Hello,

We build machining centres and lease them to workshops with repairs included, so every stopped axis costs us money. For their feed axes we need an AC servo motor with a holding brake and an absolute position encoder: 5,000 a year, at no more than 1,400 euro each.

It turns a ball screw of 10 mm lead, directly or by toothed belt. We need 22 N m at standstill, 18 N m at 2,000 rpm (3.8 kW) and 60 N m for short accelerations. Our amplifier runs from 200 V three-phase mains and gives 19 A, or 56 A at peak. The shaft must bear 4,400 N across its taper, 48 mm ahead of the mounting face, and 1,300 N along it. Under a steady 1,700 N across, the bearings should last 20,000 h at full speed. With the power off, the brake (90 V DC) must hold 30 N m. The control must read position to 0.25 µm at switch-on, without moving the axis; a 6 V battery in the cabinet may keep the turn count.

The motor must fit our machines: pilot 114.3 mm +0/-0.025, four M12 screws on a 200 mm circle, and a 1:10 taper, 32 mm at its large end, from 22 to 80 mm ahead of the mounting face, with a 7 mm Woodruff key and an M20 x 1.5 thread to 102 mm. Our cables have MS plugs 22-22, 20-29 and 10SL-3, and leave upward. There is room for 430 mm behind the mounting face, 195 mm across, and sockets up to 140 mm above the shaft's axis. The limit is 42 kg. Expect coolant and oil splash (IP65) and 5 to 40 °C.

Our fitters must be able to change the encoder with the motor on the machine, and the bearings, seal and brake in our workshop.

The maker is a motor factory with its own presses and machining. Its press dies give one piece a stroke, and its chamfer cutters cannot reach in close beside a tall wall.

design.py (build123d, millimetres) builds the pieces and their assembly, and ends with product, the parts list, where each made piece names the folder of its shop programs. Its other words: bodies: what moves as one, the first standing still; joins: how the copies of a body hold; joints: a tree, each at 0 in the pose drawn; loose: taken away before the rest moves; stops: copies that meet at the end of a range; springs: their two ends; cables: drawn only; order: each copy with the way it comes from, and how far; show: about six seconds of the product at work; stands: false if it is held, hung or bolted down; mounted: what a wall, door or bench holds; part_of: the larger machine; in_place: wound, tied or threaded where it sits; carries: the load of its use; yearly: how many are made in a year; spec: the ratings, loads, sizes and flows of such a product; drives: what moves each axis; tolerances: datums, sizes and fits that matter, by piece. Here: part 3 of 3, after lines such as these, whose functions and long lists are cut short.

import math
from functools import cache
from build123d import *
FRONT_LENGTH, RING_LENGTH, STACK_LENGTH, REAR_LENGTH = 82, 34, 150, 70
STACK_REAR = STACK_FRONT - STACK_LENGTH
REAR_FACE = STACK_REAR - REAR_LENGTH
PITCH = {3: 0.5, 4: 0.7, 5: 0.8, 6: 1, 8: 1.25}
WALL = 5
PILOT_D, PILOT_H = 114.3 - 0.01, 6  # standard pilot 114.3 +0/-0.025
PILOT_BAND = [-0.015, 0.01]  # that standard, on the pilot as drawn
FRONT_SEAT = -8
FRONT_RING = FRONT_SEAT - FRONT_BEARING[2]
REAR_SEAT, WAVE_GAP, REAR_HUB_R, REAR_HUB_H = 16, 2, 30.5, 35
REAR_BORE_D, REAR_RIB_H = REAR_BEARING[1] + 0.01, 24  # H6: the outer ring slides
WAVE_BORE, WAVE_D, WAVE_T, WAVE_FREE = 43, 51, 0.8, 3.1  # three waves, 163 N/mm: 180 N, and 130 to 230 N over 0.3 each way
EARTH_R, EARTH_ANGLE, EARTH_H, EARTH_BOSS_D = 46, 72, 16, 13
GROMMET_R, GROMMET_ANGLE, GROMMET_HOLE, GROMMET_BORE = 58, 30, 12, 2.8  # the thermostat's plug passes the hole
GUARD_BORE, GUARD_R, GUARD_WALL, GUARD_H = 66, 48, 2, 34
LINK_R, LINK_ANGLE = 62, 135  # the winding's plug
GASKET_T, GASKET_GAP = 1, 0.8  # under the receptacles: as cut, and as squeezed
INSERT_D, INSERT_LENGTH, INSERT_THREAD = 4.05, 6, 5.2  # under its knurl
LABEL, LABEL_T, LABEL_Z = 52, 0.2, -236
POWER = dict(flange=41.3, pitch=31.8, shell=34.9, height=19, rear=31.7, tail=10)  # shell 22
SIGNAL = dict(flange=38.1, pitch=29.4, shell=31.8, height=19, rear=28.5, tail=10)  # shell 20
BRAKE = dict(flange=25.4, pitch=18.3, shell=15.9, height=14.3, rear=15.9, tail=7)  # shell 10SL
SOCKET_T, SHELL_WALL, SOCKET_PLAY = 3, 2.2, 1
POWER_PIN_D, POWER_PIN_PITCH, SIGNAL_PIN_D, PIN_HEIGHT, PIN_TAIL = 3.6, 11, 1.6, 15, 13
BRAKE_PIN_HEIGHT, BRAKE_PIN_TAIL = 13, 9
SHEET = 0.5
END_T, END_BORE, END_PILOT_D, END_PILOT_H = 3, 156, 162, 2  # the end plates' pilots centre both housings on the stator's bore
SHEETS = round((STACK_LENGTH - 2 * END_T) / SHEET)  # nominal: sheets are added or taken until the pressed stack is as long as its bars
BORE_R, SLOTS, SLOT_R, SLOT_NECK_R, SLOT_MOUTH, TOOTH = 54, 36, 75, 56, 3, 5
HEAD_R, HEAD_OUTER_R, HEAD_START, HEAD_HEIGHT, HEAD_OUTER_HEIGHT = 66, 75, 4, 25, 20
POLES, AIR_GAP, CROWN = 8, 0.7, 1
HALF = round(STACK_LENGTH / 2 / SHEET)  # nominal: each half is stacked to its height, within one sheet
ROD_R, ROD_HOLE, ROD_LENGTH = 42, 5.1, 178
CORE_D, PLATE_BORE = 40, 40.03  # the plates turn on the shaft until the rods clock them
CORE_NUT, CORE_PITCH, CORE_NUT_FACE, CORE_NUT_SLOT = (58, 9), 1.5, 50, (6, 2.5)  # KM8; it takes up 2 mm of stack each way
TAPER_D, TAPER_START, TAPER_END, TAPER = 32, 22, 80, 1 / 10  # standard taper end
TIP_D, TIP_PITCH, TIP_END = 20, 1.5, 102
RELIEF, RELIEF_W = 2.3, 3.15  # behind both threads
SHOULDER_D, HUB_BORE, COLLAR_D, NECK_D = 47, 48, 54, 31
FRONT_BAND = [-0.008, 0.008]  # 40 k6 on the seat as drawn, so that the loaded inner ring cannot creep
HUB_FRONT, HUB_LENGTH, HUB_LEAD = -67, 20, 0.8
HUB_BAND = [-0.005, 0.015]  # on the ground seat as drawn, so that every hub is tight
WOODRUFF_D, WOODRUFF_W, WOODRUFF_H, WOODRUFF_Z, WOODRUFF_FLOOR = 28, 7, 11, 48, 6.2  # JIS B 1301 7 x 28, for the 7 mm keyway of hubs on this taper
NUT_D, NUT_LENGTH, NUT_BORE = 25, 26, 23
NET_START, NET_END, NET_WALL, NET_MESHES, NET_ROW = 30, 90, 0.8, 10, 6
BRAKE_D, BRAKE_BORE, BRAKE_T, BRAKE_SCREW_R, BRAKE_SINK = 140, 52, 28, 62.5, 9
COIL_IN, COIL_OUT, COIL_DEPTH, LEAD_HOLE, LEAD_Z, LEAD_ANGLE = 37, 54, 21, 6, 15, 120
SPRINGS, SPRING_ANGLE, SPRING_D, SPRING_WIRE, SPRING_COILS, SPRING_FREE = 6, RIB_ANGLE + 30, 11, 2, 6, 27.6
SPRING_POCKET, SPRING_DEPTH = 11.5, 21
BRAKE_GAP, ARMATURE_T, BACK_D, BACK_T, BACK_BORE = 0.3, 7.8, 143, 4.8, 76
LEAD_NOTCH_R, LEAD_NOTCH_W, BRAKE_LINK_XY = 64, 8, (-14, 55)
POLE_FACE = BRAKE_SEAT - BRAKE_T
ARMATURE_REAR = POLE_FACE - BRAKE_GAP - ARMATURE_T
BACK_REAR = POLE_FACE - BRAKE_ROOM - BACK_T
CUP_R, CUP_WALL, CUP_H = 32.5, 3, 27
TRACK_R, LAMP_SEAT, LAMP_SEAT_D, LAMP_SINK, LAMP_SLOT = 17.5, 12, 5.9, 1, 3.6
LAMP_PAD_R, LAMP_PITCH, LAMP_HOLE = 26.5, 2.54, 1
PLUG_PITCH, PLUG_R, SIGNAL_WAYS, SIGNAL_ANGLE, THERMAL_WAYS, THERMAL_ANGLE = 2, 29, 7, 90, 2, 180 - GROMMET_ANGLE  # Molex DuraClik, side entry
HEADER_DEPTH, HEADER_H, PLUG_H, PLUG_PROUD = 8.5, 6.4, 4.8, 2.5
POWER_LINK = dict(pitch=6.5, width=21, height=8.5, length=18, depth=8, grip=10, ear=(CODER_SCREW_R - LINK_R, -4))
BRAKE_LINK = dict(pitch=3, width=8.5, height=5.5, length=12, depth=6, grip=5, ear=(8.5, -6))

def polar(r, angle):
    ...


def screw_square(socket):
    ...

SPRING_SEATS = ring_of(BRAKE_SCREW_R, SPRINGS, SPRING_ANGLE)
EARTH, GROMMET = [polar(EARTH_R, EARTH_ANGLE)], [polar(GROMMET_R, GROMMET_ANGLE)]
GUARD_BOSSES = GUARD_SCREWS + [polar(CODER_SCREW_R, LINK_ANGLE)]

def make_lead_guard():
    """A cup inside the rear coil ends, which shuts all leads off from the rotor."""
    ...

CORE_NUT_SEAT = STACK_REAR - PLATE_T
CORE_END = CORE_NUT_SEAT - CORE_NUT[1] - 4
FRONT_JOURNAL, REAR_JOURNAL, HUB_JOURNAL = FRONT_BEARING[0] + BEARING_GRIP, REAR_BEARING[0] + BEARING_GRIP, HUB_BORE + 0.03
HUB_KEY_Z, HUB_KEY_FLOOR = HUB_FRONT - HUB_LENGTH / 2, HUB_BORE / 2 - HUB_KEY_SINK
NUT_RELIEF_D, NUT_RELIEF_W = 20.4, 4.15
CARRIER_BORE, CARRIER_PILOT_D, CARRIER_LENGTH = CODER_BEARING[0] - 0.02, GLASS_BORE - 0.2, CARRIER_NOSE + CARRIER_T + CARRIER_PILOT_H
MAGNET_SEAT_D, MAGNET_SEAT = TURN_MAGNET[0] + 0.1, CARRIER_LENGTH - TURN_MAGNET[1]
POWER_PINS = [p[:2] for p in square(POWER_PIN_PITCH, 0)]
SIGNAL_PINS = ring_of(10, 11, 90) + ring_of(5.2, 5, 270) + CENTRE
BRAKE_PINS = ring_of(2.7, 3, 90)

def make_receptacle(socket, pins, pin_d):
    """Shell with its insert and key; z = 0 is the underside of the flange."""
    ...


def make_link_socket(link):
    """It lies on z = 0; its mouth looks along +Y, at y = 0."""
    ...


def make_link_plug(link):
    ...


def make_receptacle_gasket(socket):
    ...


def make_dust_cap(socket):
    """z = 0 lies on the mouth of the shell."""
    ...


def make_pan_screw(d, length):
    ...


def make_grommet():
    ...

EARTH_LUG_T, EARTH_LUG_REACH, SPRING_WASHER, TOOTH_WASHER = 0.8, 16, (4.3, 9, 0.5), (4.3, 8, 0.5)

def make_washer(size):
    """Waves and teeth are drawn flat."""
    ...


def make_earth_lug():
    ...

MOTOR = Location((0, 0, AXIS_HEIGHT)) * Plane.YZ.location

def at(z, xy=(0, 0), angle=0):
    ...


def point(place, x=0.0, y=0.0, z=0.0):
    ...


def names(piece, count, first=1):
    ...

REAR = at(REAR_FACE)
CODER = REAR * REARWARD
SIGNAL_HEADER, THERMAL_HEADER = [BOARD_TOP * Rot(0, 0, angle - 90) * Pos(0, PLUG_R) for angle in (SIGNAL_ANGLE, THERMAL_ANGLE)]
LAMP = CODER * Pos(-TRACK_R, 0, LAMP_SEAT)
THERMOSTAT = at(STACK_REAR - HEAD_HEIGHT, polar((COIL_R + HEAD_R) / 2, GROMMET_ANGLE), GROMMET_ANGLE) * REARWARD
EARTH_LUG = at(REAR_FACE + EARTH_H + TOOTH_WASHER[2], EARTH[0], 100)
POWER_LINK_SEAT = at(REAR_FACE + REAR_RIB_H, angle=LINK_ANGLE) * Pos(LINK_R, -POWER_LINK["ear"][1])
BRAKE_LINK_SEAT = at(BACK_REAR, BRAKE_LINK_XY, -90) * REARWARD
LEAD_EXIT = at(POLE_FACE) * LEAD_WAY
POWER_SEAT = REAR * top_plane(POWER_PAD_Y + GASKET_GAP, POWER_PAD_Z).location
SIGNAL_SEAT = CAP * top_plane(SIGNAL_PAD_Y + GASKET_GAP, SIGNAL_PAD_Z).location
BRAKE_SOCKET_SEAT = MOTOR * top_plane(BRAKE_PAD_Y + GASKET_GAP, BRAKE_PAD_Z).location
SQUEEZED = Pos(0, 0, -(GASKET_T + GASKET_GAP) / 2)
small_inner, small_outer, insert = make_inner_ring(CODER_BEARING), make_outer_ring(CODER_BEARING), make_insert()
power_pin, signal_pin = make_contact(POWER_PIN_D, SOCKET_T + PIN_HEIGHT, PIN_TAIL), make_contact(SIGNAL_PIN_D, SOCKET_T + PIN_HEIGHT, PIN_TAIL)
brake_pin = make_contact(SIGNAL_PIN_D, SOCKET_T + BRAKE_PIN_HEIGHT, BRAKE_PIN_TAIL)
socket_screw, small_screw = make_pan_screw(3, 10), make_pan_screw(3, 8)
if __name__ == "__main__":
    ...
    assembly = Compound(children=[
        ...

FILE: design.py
        at(REAR_FACE, GROMMET[0]) * make_grommet(),  # Grommet-1
        at(REAR_FACE + REAR_RIB_H) * make_lead_guard(),  # Lead guard-1
        POWER_LINK_SEAT * make_link_socket(POWER_LINK),  # Winding socket-1
        POWER_LINK_SEAT * make_link_plug(POWER_LINK),  # Winding plug-1
        *[at(REAR_FACE + REAR_RIB_H + GUARD_WALL, xy) * small_screw for xy in GUARD_BOSSES],  # Guard screw
        at(REAR_FACE + EARTH_H, EARTH[0]) * make_washer(TOOTH_WASHER),  # Tooth washer-1
        EARTH_LUG * make_earth_lug(),  # Earth lug-1
        EARTH_LUG * Pos(0, 0, EARTH_LUG_T) * make_washer(SPRING_WASHER),  # Earth washer-1
        EARTH_LUG * Pos(0, 0, EARTH_LUG_T + SPRING_WASHER[2]) * make_pan_screw(4, 10),  # Earth screw-1
        POWER_SEAT * make_receptacle(POWER, POWER_PINS, POWER_PIN_D),  # Power receptacle-1
        SIGNAL_SEAT * make_receptacle(SIGNAL, SIGNAL_PINS, SIGNAL_PIN_D),  # Signal receptacle-1
        BRAKE_SOCKET_SEAT * make_receptacle(BRAKE, BRAKE_PINS, SIGNAL_PIN_D),  # Brake receptacle-1
        *[POWER_SEAT * Pos(*xy) * power_pin for xy in POWER_PINS],  # Power pin
        *[SIGNAL_SEAT * Pos(*xy) * signal_pin for xy in SIGNAL_PINS],  # Signal pin
        *[BRAKE_SOCKET_SEAT * Pos(*xy) * brake_pin for xy in BRAKE_PINS],  # Brake pin
        POWER_SEAT * SQUEEZED * make_receptacle_gasket(POWER),  # Power gasket-1
        SIGNAL_SEAT * SQUEEZED * make_receptacle_gasket(SIGNAL),  # Signal gasket-1
        BRAKE_SOCKET_SEAT * SQUEEZED * make_receptacle_gasket(BRAKE),  # Brake gasket-1
        *[seat * Pos(*xy, SOCKET_T) * socket_screw for socket, seat in ((POWER, POWER_SEAT), (BRAKE, BRAKE_SOCKET_SEAT)) for xy in screw_square(socket)],  # Receptacle screw
        *[SIGNAL_SEAT * Pos(*xy, SOCKET_T) * small_screw for xy in screw_square(SIGNAL)],  # Insert screw
        *[SIGNAL_SEAT * Pos(*xy, -GASKET_GAP) * insert for xy in screw_square(SIGNAL)],  # Insert
        POWER_SEAT * Pos(0, 0, SOCKET_T + POWER["height"]) * make_dust_cap(POWER),  # Power dust cap-1
        SIGNAL_SEAT * Pos(0, 0, SOCKET_T + SIGNAL["height"]) * make_dust_cap(SIGNAL),  # Signal dust cap-1
        BRAKE_SOCKET_SEAT * Pos(0, 0, SOCKET_T + BRAKE["height"]) * make_dust_cap(BRAKE),  # Brake dust cap-1
    ])

# ================================================================ product
FORWARD, BACK, UP, DOWN, SIDE = [1, 0, 0], [-1, 0, 0], [0, 0, 1], [0, 0, -1], [0, 1, 0]
BLACK = "#2b2d32 paint"
STATOR_SHEETS, ROTOR_SHEETS = names("Stator lamination", SHEETS), names("Rotor lamination", 2 * HALF)
BARS, LINERS, MAGNETS = names("Stator bar", 4), names("Slot liner", SLOTS), names("Magnet", 2 * POLES)
RADIAL = point(Rot(GROMMET_ANGLE, 0, 0), y=1)
POWER_LEAD = 3.2
LOCKED = [(names("Brake screw", 3) + names("Receptacle screw", 4, 5), "Front housing-1"), (names("Spacer screw", 3), "Brake body-1"), (["Coil socket screw-1"], "Back plate-1"),
          (names("Encoder screw", 4) + names("Cap screw", 4) + names("Receptacle screw", 4) + names("Guard screw", 4), "Rear housing-1"), (names("Small screw", 5), "Encoder housing-1"),
          (["Rotor nut-1"], "Shaft-1"),
          *[([screw], insert) for screw, insert in zip(names("Insert screw", 4), names("Insert", 4))]]


def made(folder, material, finish, **more):
    return {"folder": folder, "material": material, "finish": finish, **more}


def bought(name, material, finish, grams=None, **more):
    return {"bought": name, "material": material, "finish": finish, **({"grams": grams} if grams else {}), **more}


def put(copies, way=None, travel=30):
    return {"put": copies if isinstance(copies, list) else [copies], **({"from": way, "travel": travel} if way else {})}


def wire(d, colour, *stops):
    return {"d": d, "finish": f"{colour} plastic", "through": [["frame", place, way] for place, way in stops]}


def heading(place, length=1):
    """The way of a place's Y axis."""
    return point(Location((0, 0, 0), place.orientation), y=length)


def passing(place, x, y, z, angle):
    """A point of a lead, and its heading in the place's XY plane."""
    return point(place, x, y, z), point(Location((0, 0, 0), place.orientation), *polar(1, angle))


def pole_of(seat, link, pole, at_plug):
    """Where a lead enters the back of a socket, or leaves its plug."""
    return passing(seat, pole * link["pitch"], link["grip"] if at_plug else -link["length"], link["height"] / 2, 90)


def phase_tail(pin, colour, pole, bend):
    """Soldered to the receptacle on the bench; bend: (x, y, z, heading) over the rear face."""
    return wire(POWER_LEAD, colour, (point(POWER_SEAT, *POWER_PINS[pin], -PIN_TAIL), DOWN), passing(REAR, *bend), pole_of(POWER_LINK_SEAT, POWER_LINK, pole, False))


def phase_lead(colour, pole, r, angle, height):
    """From the plug round the outside of the guard to the coil ends."""
    bend = angle - 18
    return wire(POWER_LEAD, colour, pole_of(POWER_LINK_SEAT, POWER_LINK, pole, True), passing(REAR, *polar(LINK_R + pole * POWER_LINK["pitch"], bend), REAR_RIB_H + 6, bend + 90),
                (point(MOTOR, *polar(r, angle), STACK_REAR - height), FORWARD))


def earth_lead():
    return wire(POWER_LEAD, "green", (point(POWER_SEAT, *POWER_PINS[0], -PIN_TAIL), DOWN), passing(EARTH_LUG, EARTH_LUG_REACH, 0, 2.8, 180))


def brake_tail(pin, side):
    """From the receptacle through a notch in the back plate to the plug."""
    place, way = pole_of(BRAKE_LINK_SEAT, BRAKE_LINK, side / 2, True)
    return wire(1.4, "yellow", (point(BRAKE_SOCKET_SEAT, *BRAKE_PINS[pin], -BRAKE_PIN_TAIL), DOWN), (point(MOTOR, -1.5 * side, BRAKE_D / 2 + 3, ARMATURE_REAR - 3), BACK),
                (point(MOTOR, -1.5 * side, LEAD_NOTCH_R + 4, BACK_REAR + 1), BACK), passing(MOTOR, -1.5 * side, LEAD_NOTCH_R - 2, BACK_REAR - 4, 270), (place, [-v for v in way]))


def coil_lead(side):
    """From the coil along the brake's rim and through a second notch to the socket."""
    rim = BRAKE_D / 2 + 3
    return wire(1.4, "yellow", passing(LEAD_EXIT, side, COIL_OUT - 0.1, LEAD_Z, 90), passing(LEAD_EXIT, side, BRAKE_D / 2 - 1, LEAD_Z, 90), (point(LEAD_EXIT, side, rim + 1, LEAD_Z - 6), BACK),
                (point(LEAD_EXIT, side, rim, -BRAKE_GAP - ARMATURE_T), BACK), (point(LEAD_EXIT, side, LEAD_NOTCH_R + 3.5, BACK_REAR - POLE_FACE + 2), BACK),
                pole_of(BRAKE_LINK_SEAT, BRAKE_LINK, side / 2, False))


def signal_lead(way, pin, colour):
    """With a loop, so that the cap can be held aside while the plug goes in."""
    x, z = ((SIGNAL_WAYS - 1) / 2 - way) * PLUG_PITCH, 34 - 1.5 * way
    return wire(1.1, colour, (point(SIGNAL_SEAT, *SIGNAL_PINS[pin], -PIN_TAIL), DOWN), passing(CODER, 28, 56, z, -20), passing(CODER, 60, 20, z, -85), passing(CODER, 43, 16, z, 105),
                passing(CODER, 18, 44, z, 170), (point(SIGNAL_HEADER, x, PLUG_PROUD, HEADER_H / 2), DOWN))


def thermostat_lead(side):
    hole = at(REAR_FACE, GROMMET[0], GROMMET_ANGLE)
    return wire(1.2, "white", (point(THERMOSTAT, 0, 3 * side, 3.5), BACK), (point(hole, 0, 0.65 * side, WALL + 4), BACK), (point(hole, 0, 0.65 * side, -12), BACK),
                (point(THERMAL_HEADER, side * PLUG_PITCH / 2, PLUG_PROUD, HEADER_H / 2), [-v for v in RADIAL]))


def lamp_lead(side):
    aside = side * LAMP_PITCH / 2
    return wire(0.7, "red" if side > 0 else "black", (point(LAMP, aside, 0, -3 + 0.8 * side), SIDE), (point(CODER, -LAMP_PAD_R, aside, LAMP_SEAT + 6), BACK),
                (point(CODER, -LAMP_PAD_R, aside, CUP_H), BACK))


def receptacle_steps(kind, screws):
    return [put(f"{kind} gasket-1", UP), put(f"@{kind} socket", UP), put(screws, UP)]


def socket_group(kind, pins):
    return {"group": f"{kind} socket", "steps": [put(f"{kind} receptacle-1"), put(names(f"{kind} pin", pins), DOWN, 35)]}


def dust_cap_joint(kind, seat):
    return {"name": f"{kind.lower()} dust cap", "type": "slide", "on": "frame", "moves": f"{kind.lower()} dust cap", "at": point(seat), "axis": UP, "range": [0, 40], "loose": True}


product = {
    "name": "AC servo motor, 22 N m, 2000 rpm, with brake",
    "yearly": 5000,
    "part_of": "feed axis of a machine tool",
    "stands": False,
    "mounted": ["Front housing-1"],
    "pieces": {
        "Front housing": made("front_housing", "aluminium A356", BLACK),
        "Stator ring": made("stator_ring", "aluminium A380", BLACK),
        "Rear housing": made("rear_housing", "aluminium A356", BLACK),
        "Cap": made("cap", "PBT-GF30 V0", "#cf2438 plastic"),
        "Cap gasket": made("cap_gasket", "rubber NBR", "black rubber"),
        "Cap sleeve": bought("knurled compression limiter for M5, 5.4 x 7.5 x 6", "steel", "zinc steel"),
        "Rating label": made("rating_label", "PET", "#dccb22 plastic"),
        "Stator lamination": made("stator_lamination", "electrical steel M400-50A", BLACK),
        "End plate": made("end_plate", "mild steel S235", BLACK),
        "Stator bar": made("stator_bar", "structural steel S355", "steel"),
        "Slot liner": bought("slot liner and closure, aramid paper 0.25, class F", "aramid paper", "#e8dfc0 plastic", 2),
        "Winding": bought("enamelled copper wire, class F, wound as a three-phase star winding 157 V 19 A", "copper", "copper", 3800),
        "Thermostat": bought("bimetal thermostat 140 C, normally closed, in an insulating sleeve", "plastic", "white plastic", 2),
        "Flange bolt": {"bought": "ISO4762 M6x90", "finish": "blackened steel"},
        "Ring bolt": {"bought": "ISO4762 M6x40", "finish": "blackened steel"},
        "Rear bolt": {"bought": "ISO4762 M6x60", "finish": "blackened steel"},
        "Serrated washer": bought("serrated safety washer M6, 6.4 x 10 x 0.7", "spring steel", "zinc steel"),
        "Cap screw": {"bought": "ISO4762 M5x16", "finish": "blackened steel"},
        "Dowel": {"bought": "ISO2338 4x12"},
        "O-ring": {"bought": "ORING 154x2", "material": "rubber NBR"},
        "Bearing O-ring": {"bought": "ORING 52x2", "material": "rubber FKM"},

        "Shaft": made("shaft", "steel C45", "steel", threads=[{"male": True, "d": TIP_D, "pitch": TIP_PITCH, "from": [0, 0, TIP_END], "to": [0, 0, TAPER_END + RELIEF_W]},
                                                              {"male": True, "d": CORE_D, "pitch": CORE_PITCH, "from": [0, 0, CORE_END], "to": [0, 0, CORE_NUT_SEAT]}]),
        "Rotor lamination": made("rotor_lamination", "electrical steel M400-50A", "steel"),
        "Magnet": bought("ferrite magnet block 28 x 15 x 74.5, ferrite Y33H-2, 0.42 T, HcJ 305 kA/m or more, magnetised across 15", "ferrite", "#3a3a3c plastic", 153),
        "Rotor plate": made("rotor_plate", "stainless steel 304", "stainless steel"),
        "Rotor rod": {"bought": f"ROD M5x{ROD_LENGTH}"},
        "Rod nut": {"bought": "ISO7040 M5"},
        "Rotor nut": bought("slotted lock nut KM8, M40 x 1.5", "steel", "steel", threads=[{"male": False, "d": CORE_D, "pitch": CORE_PITCH, "from": [0, 0, 0], "to": [0, 0, CORE_NUT[1]]}]),
        "Woodruff key": bought("Woodruff key JIS B 1301 7 x 28", "steel C45", "steel"),
        "Shaft stud": made("shaft_stud", "free-cutting steel 11SMnPb30", "blackened steel", threads=[{"male": False, "d": TIP_D, "pitch": TIP_PITCH, "from": [0, 0, 0], "to": [0, 0, NUT_BORE - NUT_RELIEF_W]}]),
        "Shaft net": bought("protective mesh sleeve for 25 to 35 mm", "LDPE", "#17a865 plastic", 2, flexible=True),
        "Front bearing inner": bought("ball bearing 6208-2RS C3 40 x 80 x 18", "bearing steel 100Cr6", "steel", 120),
        "Front bearing outer": bought("ball bearing 6208-2RS C3 40 x 80 x 18", "bearing steel 100Cr6", "steel", 250),
        "Rear bearing inner": {"bought": "BEARING 6205"},
        "Rear bearing outer": {"bought": "BEARING 6205"},
        "Wave washer": bought(f"wave washer {WAVE_BORE} x {WAVE_D} x {WAVE_T}, {WAVE_FREE} high when free, 180 N at {WAVE_GAP}", "spring steel", "blackened steel", flexible=True),
        "Circlip": bought("circlip DIN 471 40 x 1.75", "spring steel", "blackened steel", flexible=True),
        "Shaft seal": bought("radial shaft seal 35 x 62 x 7", "rubber NBR", "black rubber", 25),
        "Brake body": made("brake_body", "mild steel S235", "blackened steel"),
        "Brake coil": bought("magnet coil 90 V DC 30 W, potted", "copper", "copper", 520),
        "Lead bush": bought("rubber sleeve 4 x 6 x 16", "rubber NBR", "black rubber"),
        "Brake screw": {"bought": "ISO4762 M6x30"},
        "Brake spring": made("brake_spring", "spring steel", "blackened steel"),
        "Armature": made("armature", "mild steel S235", "steel"),
        "Brake lining": made("brake_lining", "bakelite", "#6b5238 plastic"),  # a filled phenolic compound for holding brakes, friction 0.35 to 0.45
        "Brake disc": made("brake_disc", "stainless steel 430", "stainless steel"),
        "Back plate": made("back_plate", "mild steel S235", "steel"),
        "Brake spacer": made("brake_spacer", "stainless steel 303", "stainless steel"),
        "Shim": bought("shim ring DIN 988 6 x 12 x 0.5", "steel", "steel"),
        "Spacer screw": {"bought": "ISO7380 M6x35"},
        "Coil socket": bought("keyed socket with mounting ear, 2 poles, 5 A, 250 V, 125 C", "PBT", "white plastic"),
        "Coil plug": bought("keyed plug, 2 poles, 5 A, 250 V, 125 C", "PBT", "white plastic"),
        "Coil socket screw": {"bought": "ISO7045 M3x6"},
        "Brake hub": made("brake_hub", "sintered steel", "steel"),
        "Hub key": bought("parallel key DIN 6885 A 8 x 7 x 18", "steel C45", "steel"),
        "Coupling cross": made("coupling_cross", "PPS-GF40", "#5a4630 plastic", flexible=True),
        "Encoder housing": made("encoder_housing", "aluminium A380", "aluminium"),
        "Encoder shaft": made("encoder_shaft", "stainless steel 303", "stainless steel"),
        "Encoder bearing inner": {"bought": "BEARING 698"},
        "Encoder bearing outer": {"bought": "BEARING 698"},
        "Encoder spacer": made("encoder_spacer", "stainless steel 303", "stainless steel"),
        "Encoder spring": bought("crest-to-crest wave spring 16.4 x 18.4, 10 long when free, 25 N at 6", "stainless spring steel 301", "stainless steel", 1),
        "Disc carrier": made("disc_carrier", "aluminium 6061-T6", "aluminium"),
        "Code disc": bought("chrome-on-glass code disc 39 x 13 x 1, nonius tracks of 1024, 1023 and 992 lines", "glass", "clear"),
        "Turn magnet": bought("samarium-cobalt disc magnet 10 x 2, magnetised across its diameter", "samarium cobalt", "steel", 1.3),
        "Board peg": {"bought": "ISO2338 2.5x8"},
        "Encoder lamp": bought("infrared LED 5 mm with collimating lens, 850 nm, 25 mA, 125 C", "glass", "clear"),
        "Encoder board": made("encoder_board", "FR4", "green plastic"),
        "Signal header": bought("Molex DuraClik side-entry header, 7 ways, 125 C", "PBT", "white plastic"),
        "Signal plug": bought("Molex DuraClik ISL plug, 7 ways, 125 C", "PBT", "white plastic"),
        "Thermostat header": bought("Molex DuraClik side-entry header, 2 ways, 125 C", "PBT", "white plastic"),
        "Thermostat plug": bought("Molex DuraClik ISL plug, 2 ways, 125 C", "PBT", "white plastic"),
        "Encoder cover": made("encoder_cover", "PBT-GF30 V0", "black plastic"),
        "Small screw": {"bought": "ISO7045 M3x8"},
        "Encoder screw": {"bought": "ISO4762 M4x12"},
        "Grommet": bought("slit grommet 2.8 x 12 for a 5 mm wall", "rubber NBR", "black rubber"),
        "Lead guard": made("lead_guard", "PBT-GF30 V0", "black plastic"),
        "Guard screw": {"bought": "ISO7045 M3x8"},
        "Winding socket": bought("keyed socket with mounting ear, 3 poles, 30 A, 60 A peak, 600 V, 125 C", "PBT", "#d9b23a plastic", 9),
        "Winding plug": bought("keyed plug, 3 poles, 30 A, 60 A peak, 600 V, 125 C", "PBT", "#d9b23a plastic", 7),
        "Tooth washer": bought("toothed lock washer DIN 6798 A 4.3", "spring steel", "zinc steel"),
        "Earth lug": bought("crimp ring terminal M4, 4 mm2", "copper", "zinc steel"),
        "Earth washer": {"bought": "DIN137 M4"},
        "Earth screw": {"bought": "ISO7045 M4x10"},
        "Power receptacle": bought("connector MS3102A22-22P, 4 poles, 46 A", "aluminium", "#202124 paint", 40),
        "Signal receptacle": bought("connector MS3102A20-29P, 17 poles", "aluminium", "#202124 paint", 32),
        "Brake receptacle": bought("connector MS3102A10SL-3P, 3 poles, 13 A", "aluminium", "#202124 paint", 10),
        "Power pin": bought("pin contact size 8", "brass", "chrome"),
        "Signal pin": bought("pin contact size 16", "brass", "chrome"),
        "Brake pin": bought("pin contact size 16S", "brass", "chrome"),
        "Power gasket": bought("receptacle gasket, shell 22", "rubber NBR", "black rubber"),
        "Signal gasket": bought("receptacle gasket, shell 20", "rubber NBR", "black rubber"),
        "Brake gasket": bought("receptacle gasket, shell 10SL", "rubber NBR", "black rubber"),
        "Receptacle screw": {"bought": "ISO7045 M3x10", "finish": "blackened steel"},
        "Insert": bought("closed-end knurled heat-set insert M3 x 6", "brass", "brass", threads=[{"male": False, "d": 3, "pitch": PITCH[3], "from": [0, 0, 0], "to": [0, 0, -INSERT_THREAD]}]),
        "Insert screw": {"bought": "ISO7045 M3x8", "finish": "blackened steel"},
        "Power dust cap": bought("dust cap CEC-22", "LDPE", "#667085 plastic"),
        "Signal dust cap": bought("dust cap CEC-20", "LDPE", "#667085 plastic"),
        "Brake dust cap": bought("dust cap CEC-10", "LDPE", "#b4bac6 plastic"),
    },
    "bodies": {
        "frame": [],
        # The brake disc slides on its splines, the cross in its slots, and the encoder's shaft runs in bearings of its own; all turn with the rotor
        "rotor": ["Shaft-1", *ROTOR_SHEETS, *MAGNETS, *names("Rotor plate", 2), *names("Rotor rod", POLES), *names("Rod nut", 2 * POLES), "Woodruff key-1", "Shaft stud-1",
                  "Front bearing inner-1", "Rear bearing inner-1", "Circlip-1", "Rotor nut-1", "Brake hub-1", "Hub key-1", "Brake disc-1", *names("Brake lining", 2), "Coupling cross-1",
                  "Encoder shaft-1", *names("Encoder bearing inner", 2), "Encoder spacer-1", "Disc carrier-1", "Code disc-1", "Turn magnet-1"],
        "armature": ["Armature-1"],
        "net": ["Shaft net-1"],
        **{f"{kind.lower()} dust cap": [f"{kind} dust cap-1"] for kind in ("Power", "Signal", "Brake")},
    },
    "joins": [
        # The stator is pressed on a mandrel to the length of its bars. A laser seam along each bar's corner melts through to the bar, and joins and earths every sheet;
        # it is dressed flush. The impregnation then seals the stack and sets liners and winding in it. The rotor's sheets have bonding varnish.
        *[[a, b, "weld"] for a, b in zip(["End plate-2", *STATOR_SHEETS], [*STATOR_SHEETS, "End plate-1"])],
        *[[copy, end, "weld"] for copy in BARS for end in names("End plate", 2)],
        *[[a, b, "glue"] for a, b in zip(ROTOR_SHEETS, ROTOR_SHEETS[1:])],
        *[[copy, STATOR_SHEETS[0], "glue"] for copy in LINERS],
        *[["Winding-1", liner, "glue"] for liner in LINERS[::9]],
        ["Thermostat-1", "Winding-1", "glue"],  # laced in and varnished
        ["Stator ring-1", "End plate-1", "glue"], ["Rear housing-1", "End plate-2", "glue"],  # liquid gasket, which seals and carries nothing
        ["Rating label-1", STATOR_SHEETS[round((LABEL_Z - STACK_REAR - END_T) / SHEET)], "glue"], ["Dowel-1", "Stator ring-1", "press"],
        *[[copy, ROTOR_SHEETS[HALF // 2 + HALF * (k // POLES)], "glue"] for k, copy in enumerate(MAGNETS)],
        *[[copy, "Shaft-1", "press"] for copy in ("Front bearing inner-1", "Rear bearing inner-1", "Brake hub-1", "Woodruff key-1")],
        ["Shaft seal-1", "Front housing-1", "press"], ["Brake coil-1", "Brake body-1", "glue"], ["Lead bush-1", "Brake body-1", "press"],
        *[[copy, "Brake disc-1", "glue"] for copy in names("Brake lining", 2)],
        *[[copy, "Encoder shaft-1", "press"] for copy in (*names("Encoder bearing inner", 2), "Disc carrier-1")],
        *[[copy, "Encoder housing-1", "glue"] for copy in (*names("Encoder bearing outer", 2), "Encoder lamp-1")],
        ["Code disc-1", "Disc carrier-1", "glue"], ["Turn magnet-1", "Disc carrier-1", "glue"], *[[copy, "Encoder housing-1", "press"] for copy in names("Board peg", 2)],
        ["Cap gasket-1", "Cap-1", "glue"], *[[copy, "Cap-1", "press"] for copy in names("Cap sleeve", 4)],
        *[[f"{kind} header-1", "Encoder board-1", "solder"] for kind in ("Signal", "Thermostat")],
        *[[f"{kind} plug-1", f"{kind} header-1", "press"] for kind in ("Signal", "Thermostat")],  # friction locks that a finger undoes
        *[[f"{kind} plug-1", f"{kind} socket-1", "press"] for kind in ("Winding", "Coil")],  # likewise
        # The pins are sold in their receptacle's insulator
        *[[pin, f"{kind} receptacle-1", "press"] for kind, pins in (("Power", POWER_PINS), ("Signal", SIGNAL_PINS), ("Brake", BRAKE_PINS)) for pin in names(f"{kind} pin", len(pins))],
        *[[copy, "Cap-1", "press"] for copy in names("Insert", 4)],  # knurled, and melted in
        # Medium thread-locker, which a key undoes, on the short screws; the long bolts stay tight by their stretch
        *[[copy, tapped_piece, "glue"] for screws, tapped_piece in LOCKED for copy in screws],
    ],
    "joints": [
        {"name": "shaft", "type": "hinge", "on": "frame", "moves": "rotor", "at": point(MOTOR, z=FRONT_SEAT), "axis": FORWARD},
        {"name": "brake", "type": "slide", "on": "frame", "moves": "armature", "at": point(MOTOR, z=ARMATURE_REAR), "axis": FORWARD, "range": [0, BRAKE_GAP]},
        {"name": "net", "type": "slide", "on": "rotor", "moves": "net", "at": point(MOTOR, z=NET_START), "axis": FORWARD, "range": [0, 135], "loose": True},
        dust_cap_joint("Power", POWER_SEAT), dust_cap_joint("Signal", SIGNAL_SEAT), dust_cap_joint("Brake", BRAKE_SOCKET_SEAT),
    ],
    "stops": [{"joint": "brake", "at": 0, "between": ["Armature-1", "Brake lining-1"]}, {"joint": "brake", "at": BRAKE_GAP, "between": ["Armature-1", "Brake body-1"]}],
    "springs": [{"copy": copy, "from": ["frame", point(MOTOR, *xy, POLE_FACE + SPRING_DEPTH)], "to": ["armature", point(MOTOR, *xy, POLE_FACE - BRAKE_GAP)]}
                for copy, xy in zip(names("Brake spring", SPRINGS), SPRING_SEATS)],
    # Shaft: 1.17 N m/A x 19 A at stall, 18 N m at 15 A and 2000 rpm; the iron saturates a little at the amplifier's 56 A.
    # Brake: six springs of 235 N on two faces at 48 mm hold 38 N m at a friction of 0.28, and 47 N m at 0.35; the warm coil pulls 1900 N against them.
    # Encoder: 1024 lines, each divided by 64. Its three tracks give the angle at standstill; its board stores its correction and its zero, both from its own bench.
    # Poles: the one next to the rotor's keyway, anticlockwise from the shaft end, is a north in both halves; every winding starts at the same slot beside a bar.
    "drives": [
        {"joint": "shaft", "by": ["Winding-1", "Magnet-1"], "rated": 22, "peak": 60, "speed": 12000, "brake": True},
    ],
    "carries": [{"on": ["Shaft-1"], "newtons": 4400}],
    # Rails, all from the cabinet, which fuses them and whose stop button cuts the first two:
    #   U, V, W  157 V, 19 A, 56 A peak, servo amplifier -> power receptacle -> three 3.5 mm2 leads -> winding socket and plug -> winding
    #   earth, fourth pin -> lug and toothed washer on a bare boss -> rear housing -> four serrated washers and bolts -> bars, welded to the stack -> ring, likewise -> flange bolts
    #   90 V DC, 0.33 A, rectifier and relay with surge absorber -> brake receptacle -> two leads -> coil plug and socket -> brake coil
    #   5 V, 0.15 A and 6 V battery, 15 uA, controller -> signal receptacle -> seven leads with the request and data pairs -> encoder board
    #   encoder board -> two leads -> lamp, 25 mA; encoder board -> two leads through the grommet -> thermostat
    "cables": [
        phase_tail(2, "red", 1, (-16, 71, 30, 200)), phase_tail(1, "white", 0, (-14, 66, 22, 215)), phase_tail(3, "black", -1, (-7, 62, 30, 205)),
        phase_lead("red", 1, HEAD_R + 4.5, 195, HEAD_OUTER_HEIGHT), phase_lead("white", 0, HEAD_R - 3, 200, HEAD_HEIGHT), phase_lead("black", -1, HEAD_R - 6, 218, HEAD_HEIGHT),
        earth_lead(),
        brake_tail(1, 1), brake_tail(2, -1), coil_lead(1), coil_lead(-1),
        *[signal_lead(way, pin, colour) for way, (pin, colour) in enumerate(zip((5, 4, 11, 3, 16, 2, 1), ("red", "black", "orange", "blue", "white", "green", "yellow")))],
        thermostat_lead(1), thermostat_lead(-1), lamp_lead(1), lamp_lead(-1),
    ],
    "order": [
        {"group": "stator", "steps": [
            put("End plate-2"), *[put(copy, FORWARD, 5) for copy in STATOR_SHEETS], put("End plate-1", FORWARD, 10), put(BARS, FORWARD, STACK_LENGTH + 5),
            put(LINERS, FORWARD, STACK_LENGTH + 8), {"put": ["Winding-1"], "in_place": "wound"}, put("Thermostat-1", BACK)]},
        socket_group("Power", len(POWER_PINS)), socket_group("Signal", len(SIGNAL_PINS)), socket_group("Brake", len(BRAKE_PINS)),
        # Each receptacle is wired on the bench, and goes into its housing while that is open.
        {"group": "rear", "steps": [
            put("Rear housing-1"), *receptacle_steps("Power", names("Receptacle screw", 4)), put("Tooth washer-1", FORWARD, 60), put("Earth lug-1", FORWARD, 60),
            put("Earth washer-1", FORWARD, 60), put("Earth screw-1", FORWARD, 70), put("Winding socket-1", FORWARD, 60), put("Guard screw-4", FORWARD, 60),
            put("Wave washer-1", FORWARD, 60), put("Bearing O-ring-1", FORWARD, 60)]},
        {"group": "front", "steps": [put("Front housing-1"), *receptacle_steps("Brake", names("Receptacle screw", 4, 5))]},
        {"group": "disc", "steps": [put("Brake disc-1"), put("Brake lining-1", FORWARD), put("Brake lining-2", BACK)]},
        # The brake is closed over a spare hub, which centres its disc, and is gapped and tested on the bench.
        {"group": "brake", "steps": [
            put("Brake body-1"), put("Brake coil-1", BACK), put("Lead bush-1", heading(LEAD_EXIT)), put(names("Shim", 3), BACK), put(names("Brake spacer", 3), BACK),
            put(names("Brake spring", SPRINGS), BACK), put("Armature-1", BACK), put("@disc", BACK), put("Back plate-1", BACK), put(names("Spacer screw", 3), BACK, 40),
            put("Coil socket-1", BACK), put("Coil socket screw-1", BACK)]},
        # It is released and slid on to its hub by hand, in full view; only then is the bearing pressed on, and the housing slid over both.
        # The brake's three screws are tightened in turn to 8 N m. For service the housing slides off again, and bearing and seal stay where they are.
        {"group": "rotor", "steps": [
            put("Shaft-1"), put("Rotor plate-1", BACK, 220), put(names("Rotor rod", POLES), BACK, 180), put(names("Rod nut", POLES), FORWARD),
            *[put(copy, BACK, 210) for copy in ROTOR_SHEETS[:HALF]], put(MAGNETS[:POLES], BACK, 210), *[put(copy, BACK, 140) for copy in ROTOR_SHEETS[HALF:]],
            put(MAGNETS[POLES:], BACK, 140), put("Rotor plate-2", BACK, 60), put("Rotor nut-1", BACK, 60), put(names("Rod nut", POLES, POLES + 1), BACK),
            put("Hub key-1", SIDE), put("Brake hub-1", FORWARD, 200), put(["Rear bearing inner-1", "Rear bearing outer-1"], BACK),
            put("@brake", FORWARD, 200), put(["Front bearing inner-1", "Front bearing outer-1"], FORWARD, 130), put("Circlip-1", FORWARD, 115),
            put("@front", FORWARD, 190), put(names("Brake screw", 3), BACK, 70), {"put": ["Coil plug-1"], "path": [heading(BRAKE_LINK_SEAT, 8), [-6, 0, 0], [0, 0, 70]]}]},
        {"group": "spindle", "steps": [
            put("Encoder shaft-1"), put(["Encoder bearing inner-1", "Encoder bearing outer-1"], BACK), put(["Encoder spacer-1", "Encoder spring-1"], BACK),
            put(["Encoder bearing inner-2", "Encoder bearing outer-2"], BACK)]},
        {"group": "board", "steps": [put("Encoder board-1"), put(["Signal header-1", "Thermostat header-1"], BACK)]},
        {"group": "encoder", "steps": [
            put("Encoder housing-1"), put(names("Board peg", 2), BACK), put("Encoder lamp-1", BACK), put("@spindle", FORWARD), put("Disc carrier-1", BACK), put("Turn magnet-1", BACK),
            put("Code disc-1", BACK), put("@board", BACK), put(names("Small screw", 3), BACK), put("Encoder cover-1", BACK, 40), put(names("Small screw", 2, 4), BACK, 45)]},
        {"group": "cap", "steps": [
            put("Cap-1"), put(names("Insert", 4), UP), put(names("Cap sleeve", 4), FORWARD), put("Cap gasket-1", FORWARD), *receptacle_steps("Signal", names("Insert screw", 4))]},
        put("@stator"), put("Stator ring-1", FORWARD, 40), put(names("Serrated washer", 4), FORWARD), put(names("Ring bolt", 4), FORWARD, 50),
        put("@rear", BACK, 40), put(names("Serrated washer", 4, 5), BACK), put(names("Rear bolt", 4), BACK, 85),
        # Through the empty bore the winding is plugged in, the thermostat's plug is passed out, and the guard goes in over the leads.
        {"put": ["Winding plug-1"], "path": [heading(POWER_LINK_SEAT, 9), point(Rot(LINK_ANGLE, 0, 0), x=12), point(Rot(LINK_ANGLE, 0, 0), y=-35), [250, 0, 0]]},
        put("Grommet-1", BACK), put("Lead guard-1", FORWARD, 240), put(names("Guard screw", 3), FORWARD, 240),
        put("Dowel-1", FORWARD), put("O-ring-1", FORWARD), put("@rotor", FORWARD, 260),
        put(names("Flange bolt", 4), FORWARD, 100), put("Shaft seal-1", FORWARD, 110), put("Woodruff key-1", DOWN), put("Shaft stud-1", FORWARD),
        put("Coupling cross-1", BACK), put("@encoder", BACK), put(names("Encoder screw", 4), BACK, 50), put("Thermostat plug-1", RADIAL, 12), put("Signal plug-1", UP, 12),
        put("@cap", BACK, 50), put(names("Cap screw", 4), BACK, 65), put("Rating label-1", UP),
        put(["Power dust cap-1", "Signal dust cap-1", "Brake dust cap-1"], UP), put("Shaft net-1", FORWARD, 135),
    ],
    "show": [
        {"move": {"net": 135, "power dust cap": 40, "signal dust cap": 40, "brake dust cap": 40}, "seconds": 1},
        {"move": {"brake": BRAKE_GAP}, "seconds": 0.3},
        {"move": {"shaft": 720}, "seconds": 1.5},
        {"move": {"shaft": 900}, "seconds": 1.2, "steady": True},
        {"move": {"shaft": 0}, "seconds": 1.7},
        {"move": {"brake": 0}, "seconds": 0.3},
    ],
    # The pilot centres the motor in the machine. Only their press keeps the front bearing's ring from turning, the brake's hub on its shoulder and the code disc at its angle.
    "tolerances": {
        "Front housing": {"features": [{"at": [-PILOT_D / 2, 0, PILOT_H / 2], "size": PILOT_BAND}]},
        "Shaft": {"features": [{"at": [-HUB_JOURNAL / 2, 0, HUB_KEY_Z], "size": HUB_BAND}, {"at": [-FRONT_JOURNAL / 2, 0, (FRONT_SEAT + FRONT_RING) / 2], "size": FRONT_BAND}]},
        "Brake hub": {"features": [{"at": [-HUB_BORE / 2, 0, HUB_LENGTH / 2], "size": "H6"}]},
        "Disc carrier": {"features": [{"at": [-CARRIER_BORE / 2, 0, MAGNET_SEAT / 2], "size": "H6"}]},
    },
    "spec": {
        "grams": 37000,
        "volts": 200, "watts": 3800, "ip": 65,
        "mates": [["Front housing-1", "PCD 200"]],
        "loads": [{"joint": "shaft", "newton_metres": 66}, {"on": "Shaft-1", "newtons": 4400, "way": DOWN, "at": point(MOTOR, z=WOODRUFF_Z)},
                  {"on": "Shaft-1", "newtons": 1300, "way": BACK, "at": point(MOTOR, z=TAPER_END)}],
    },
}
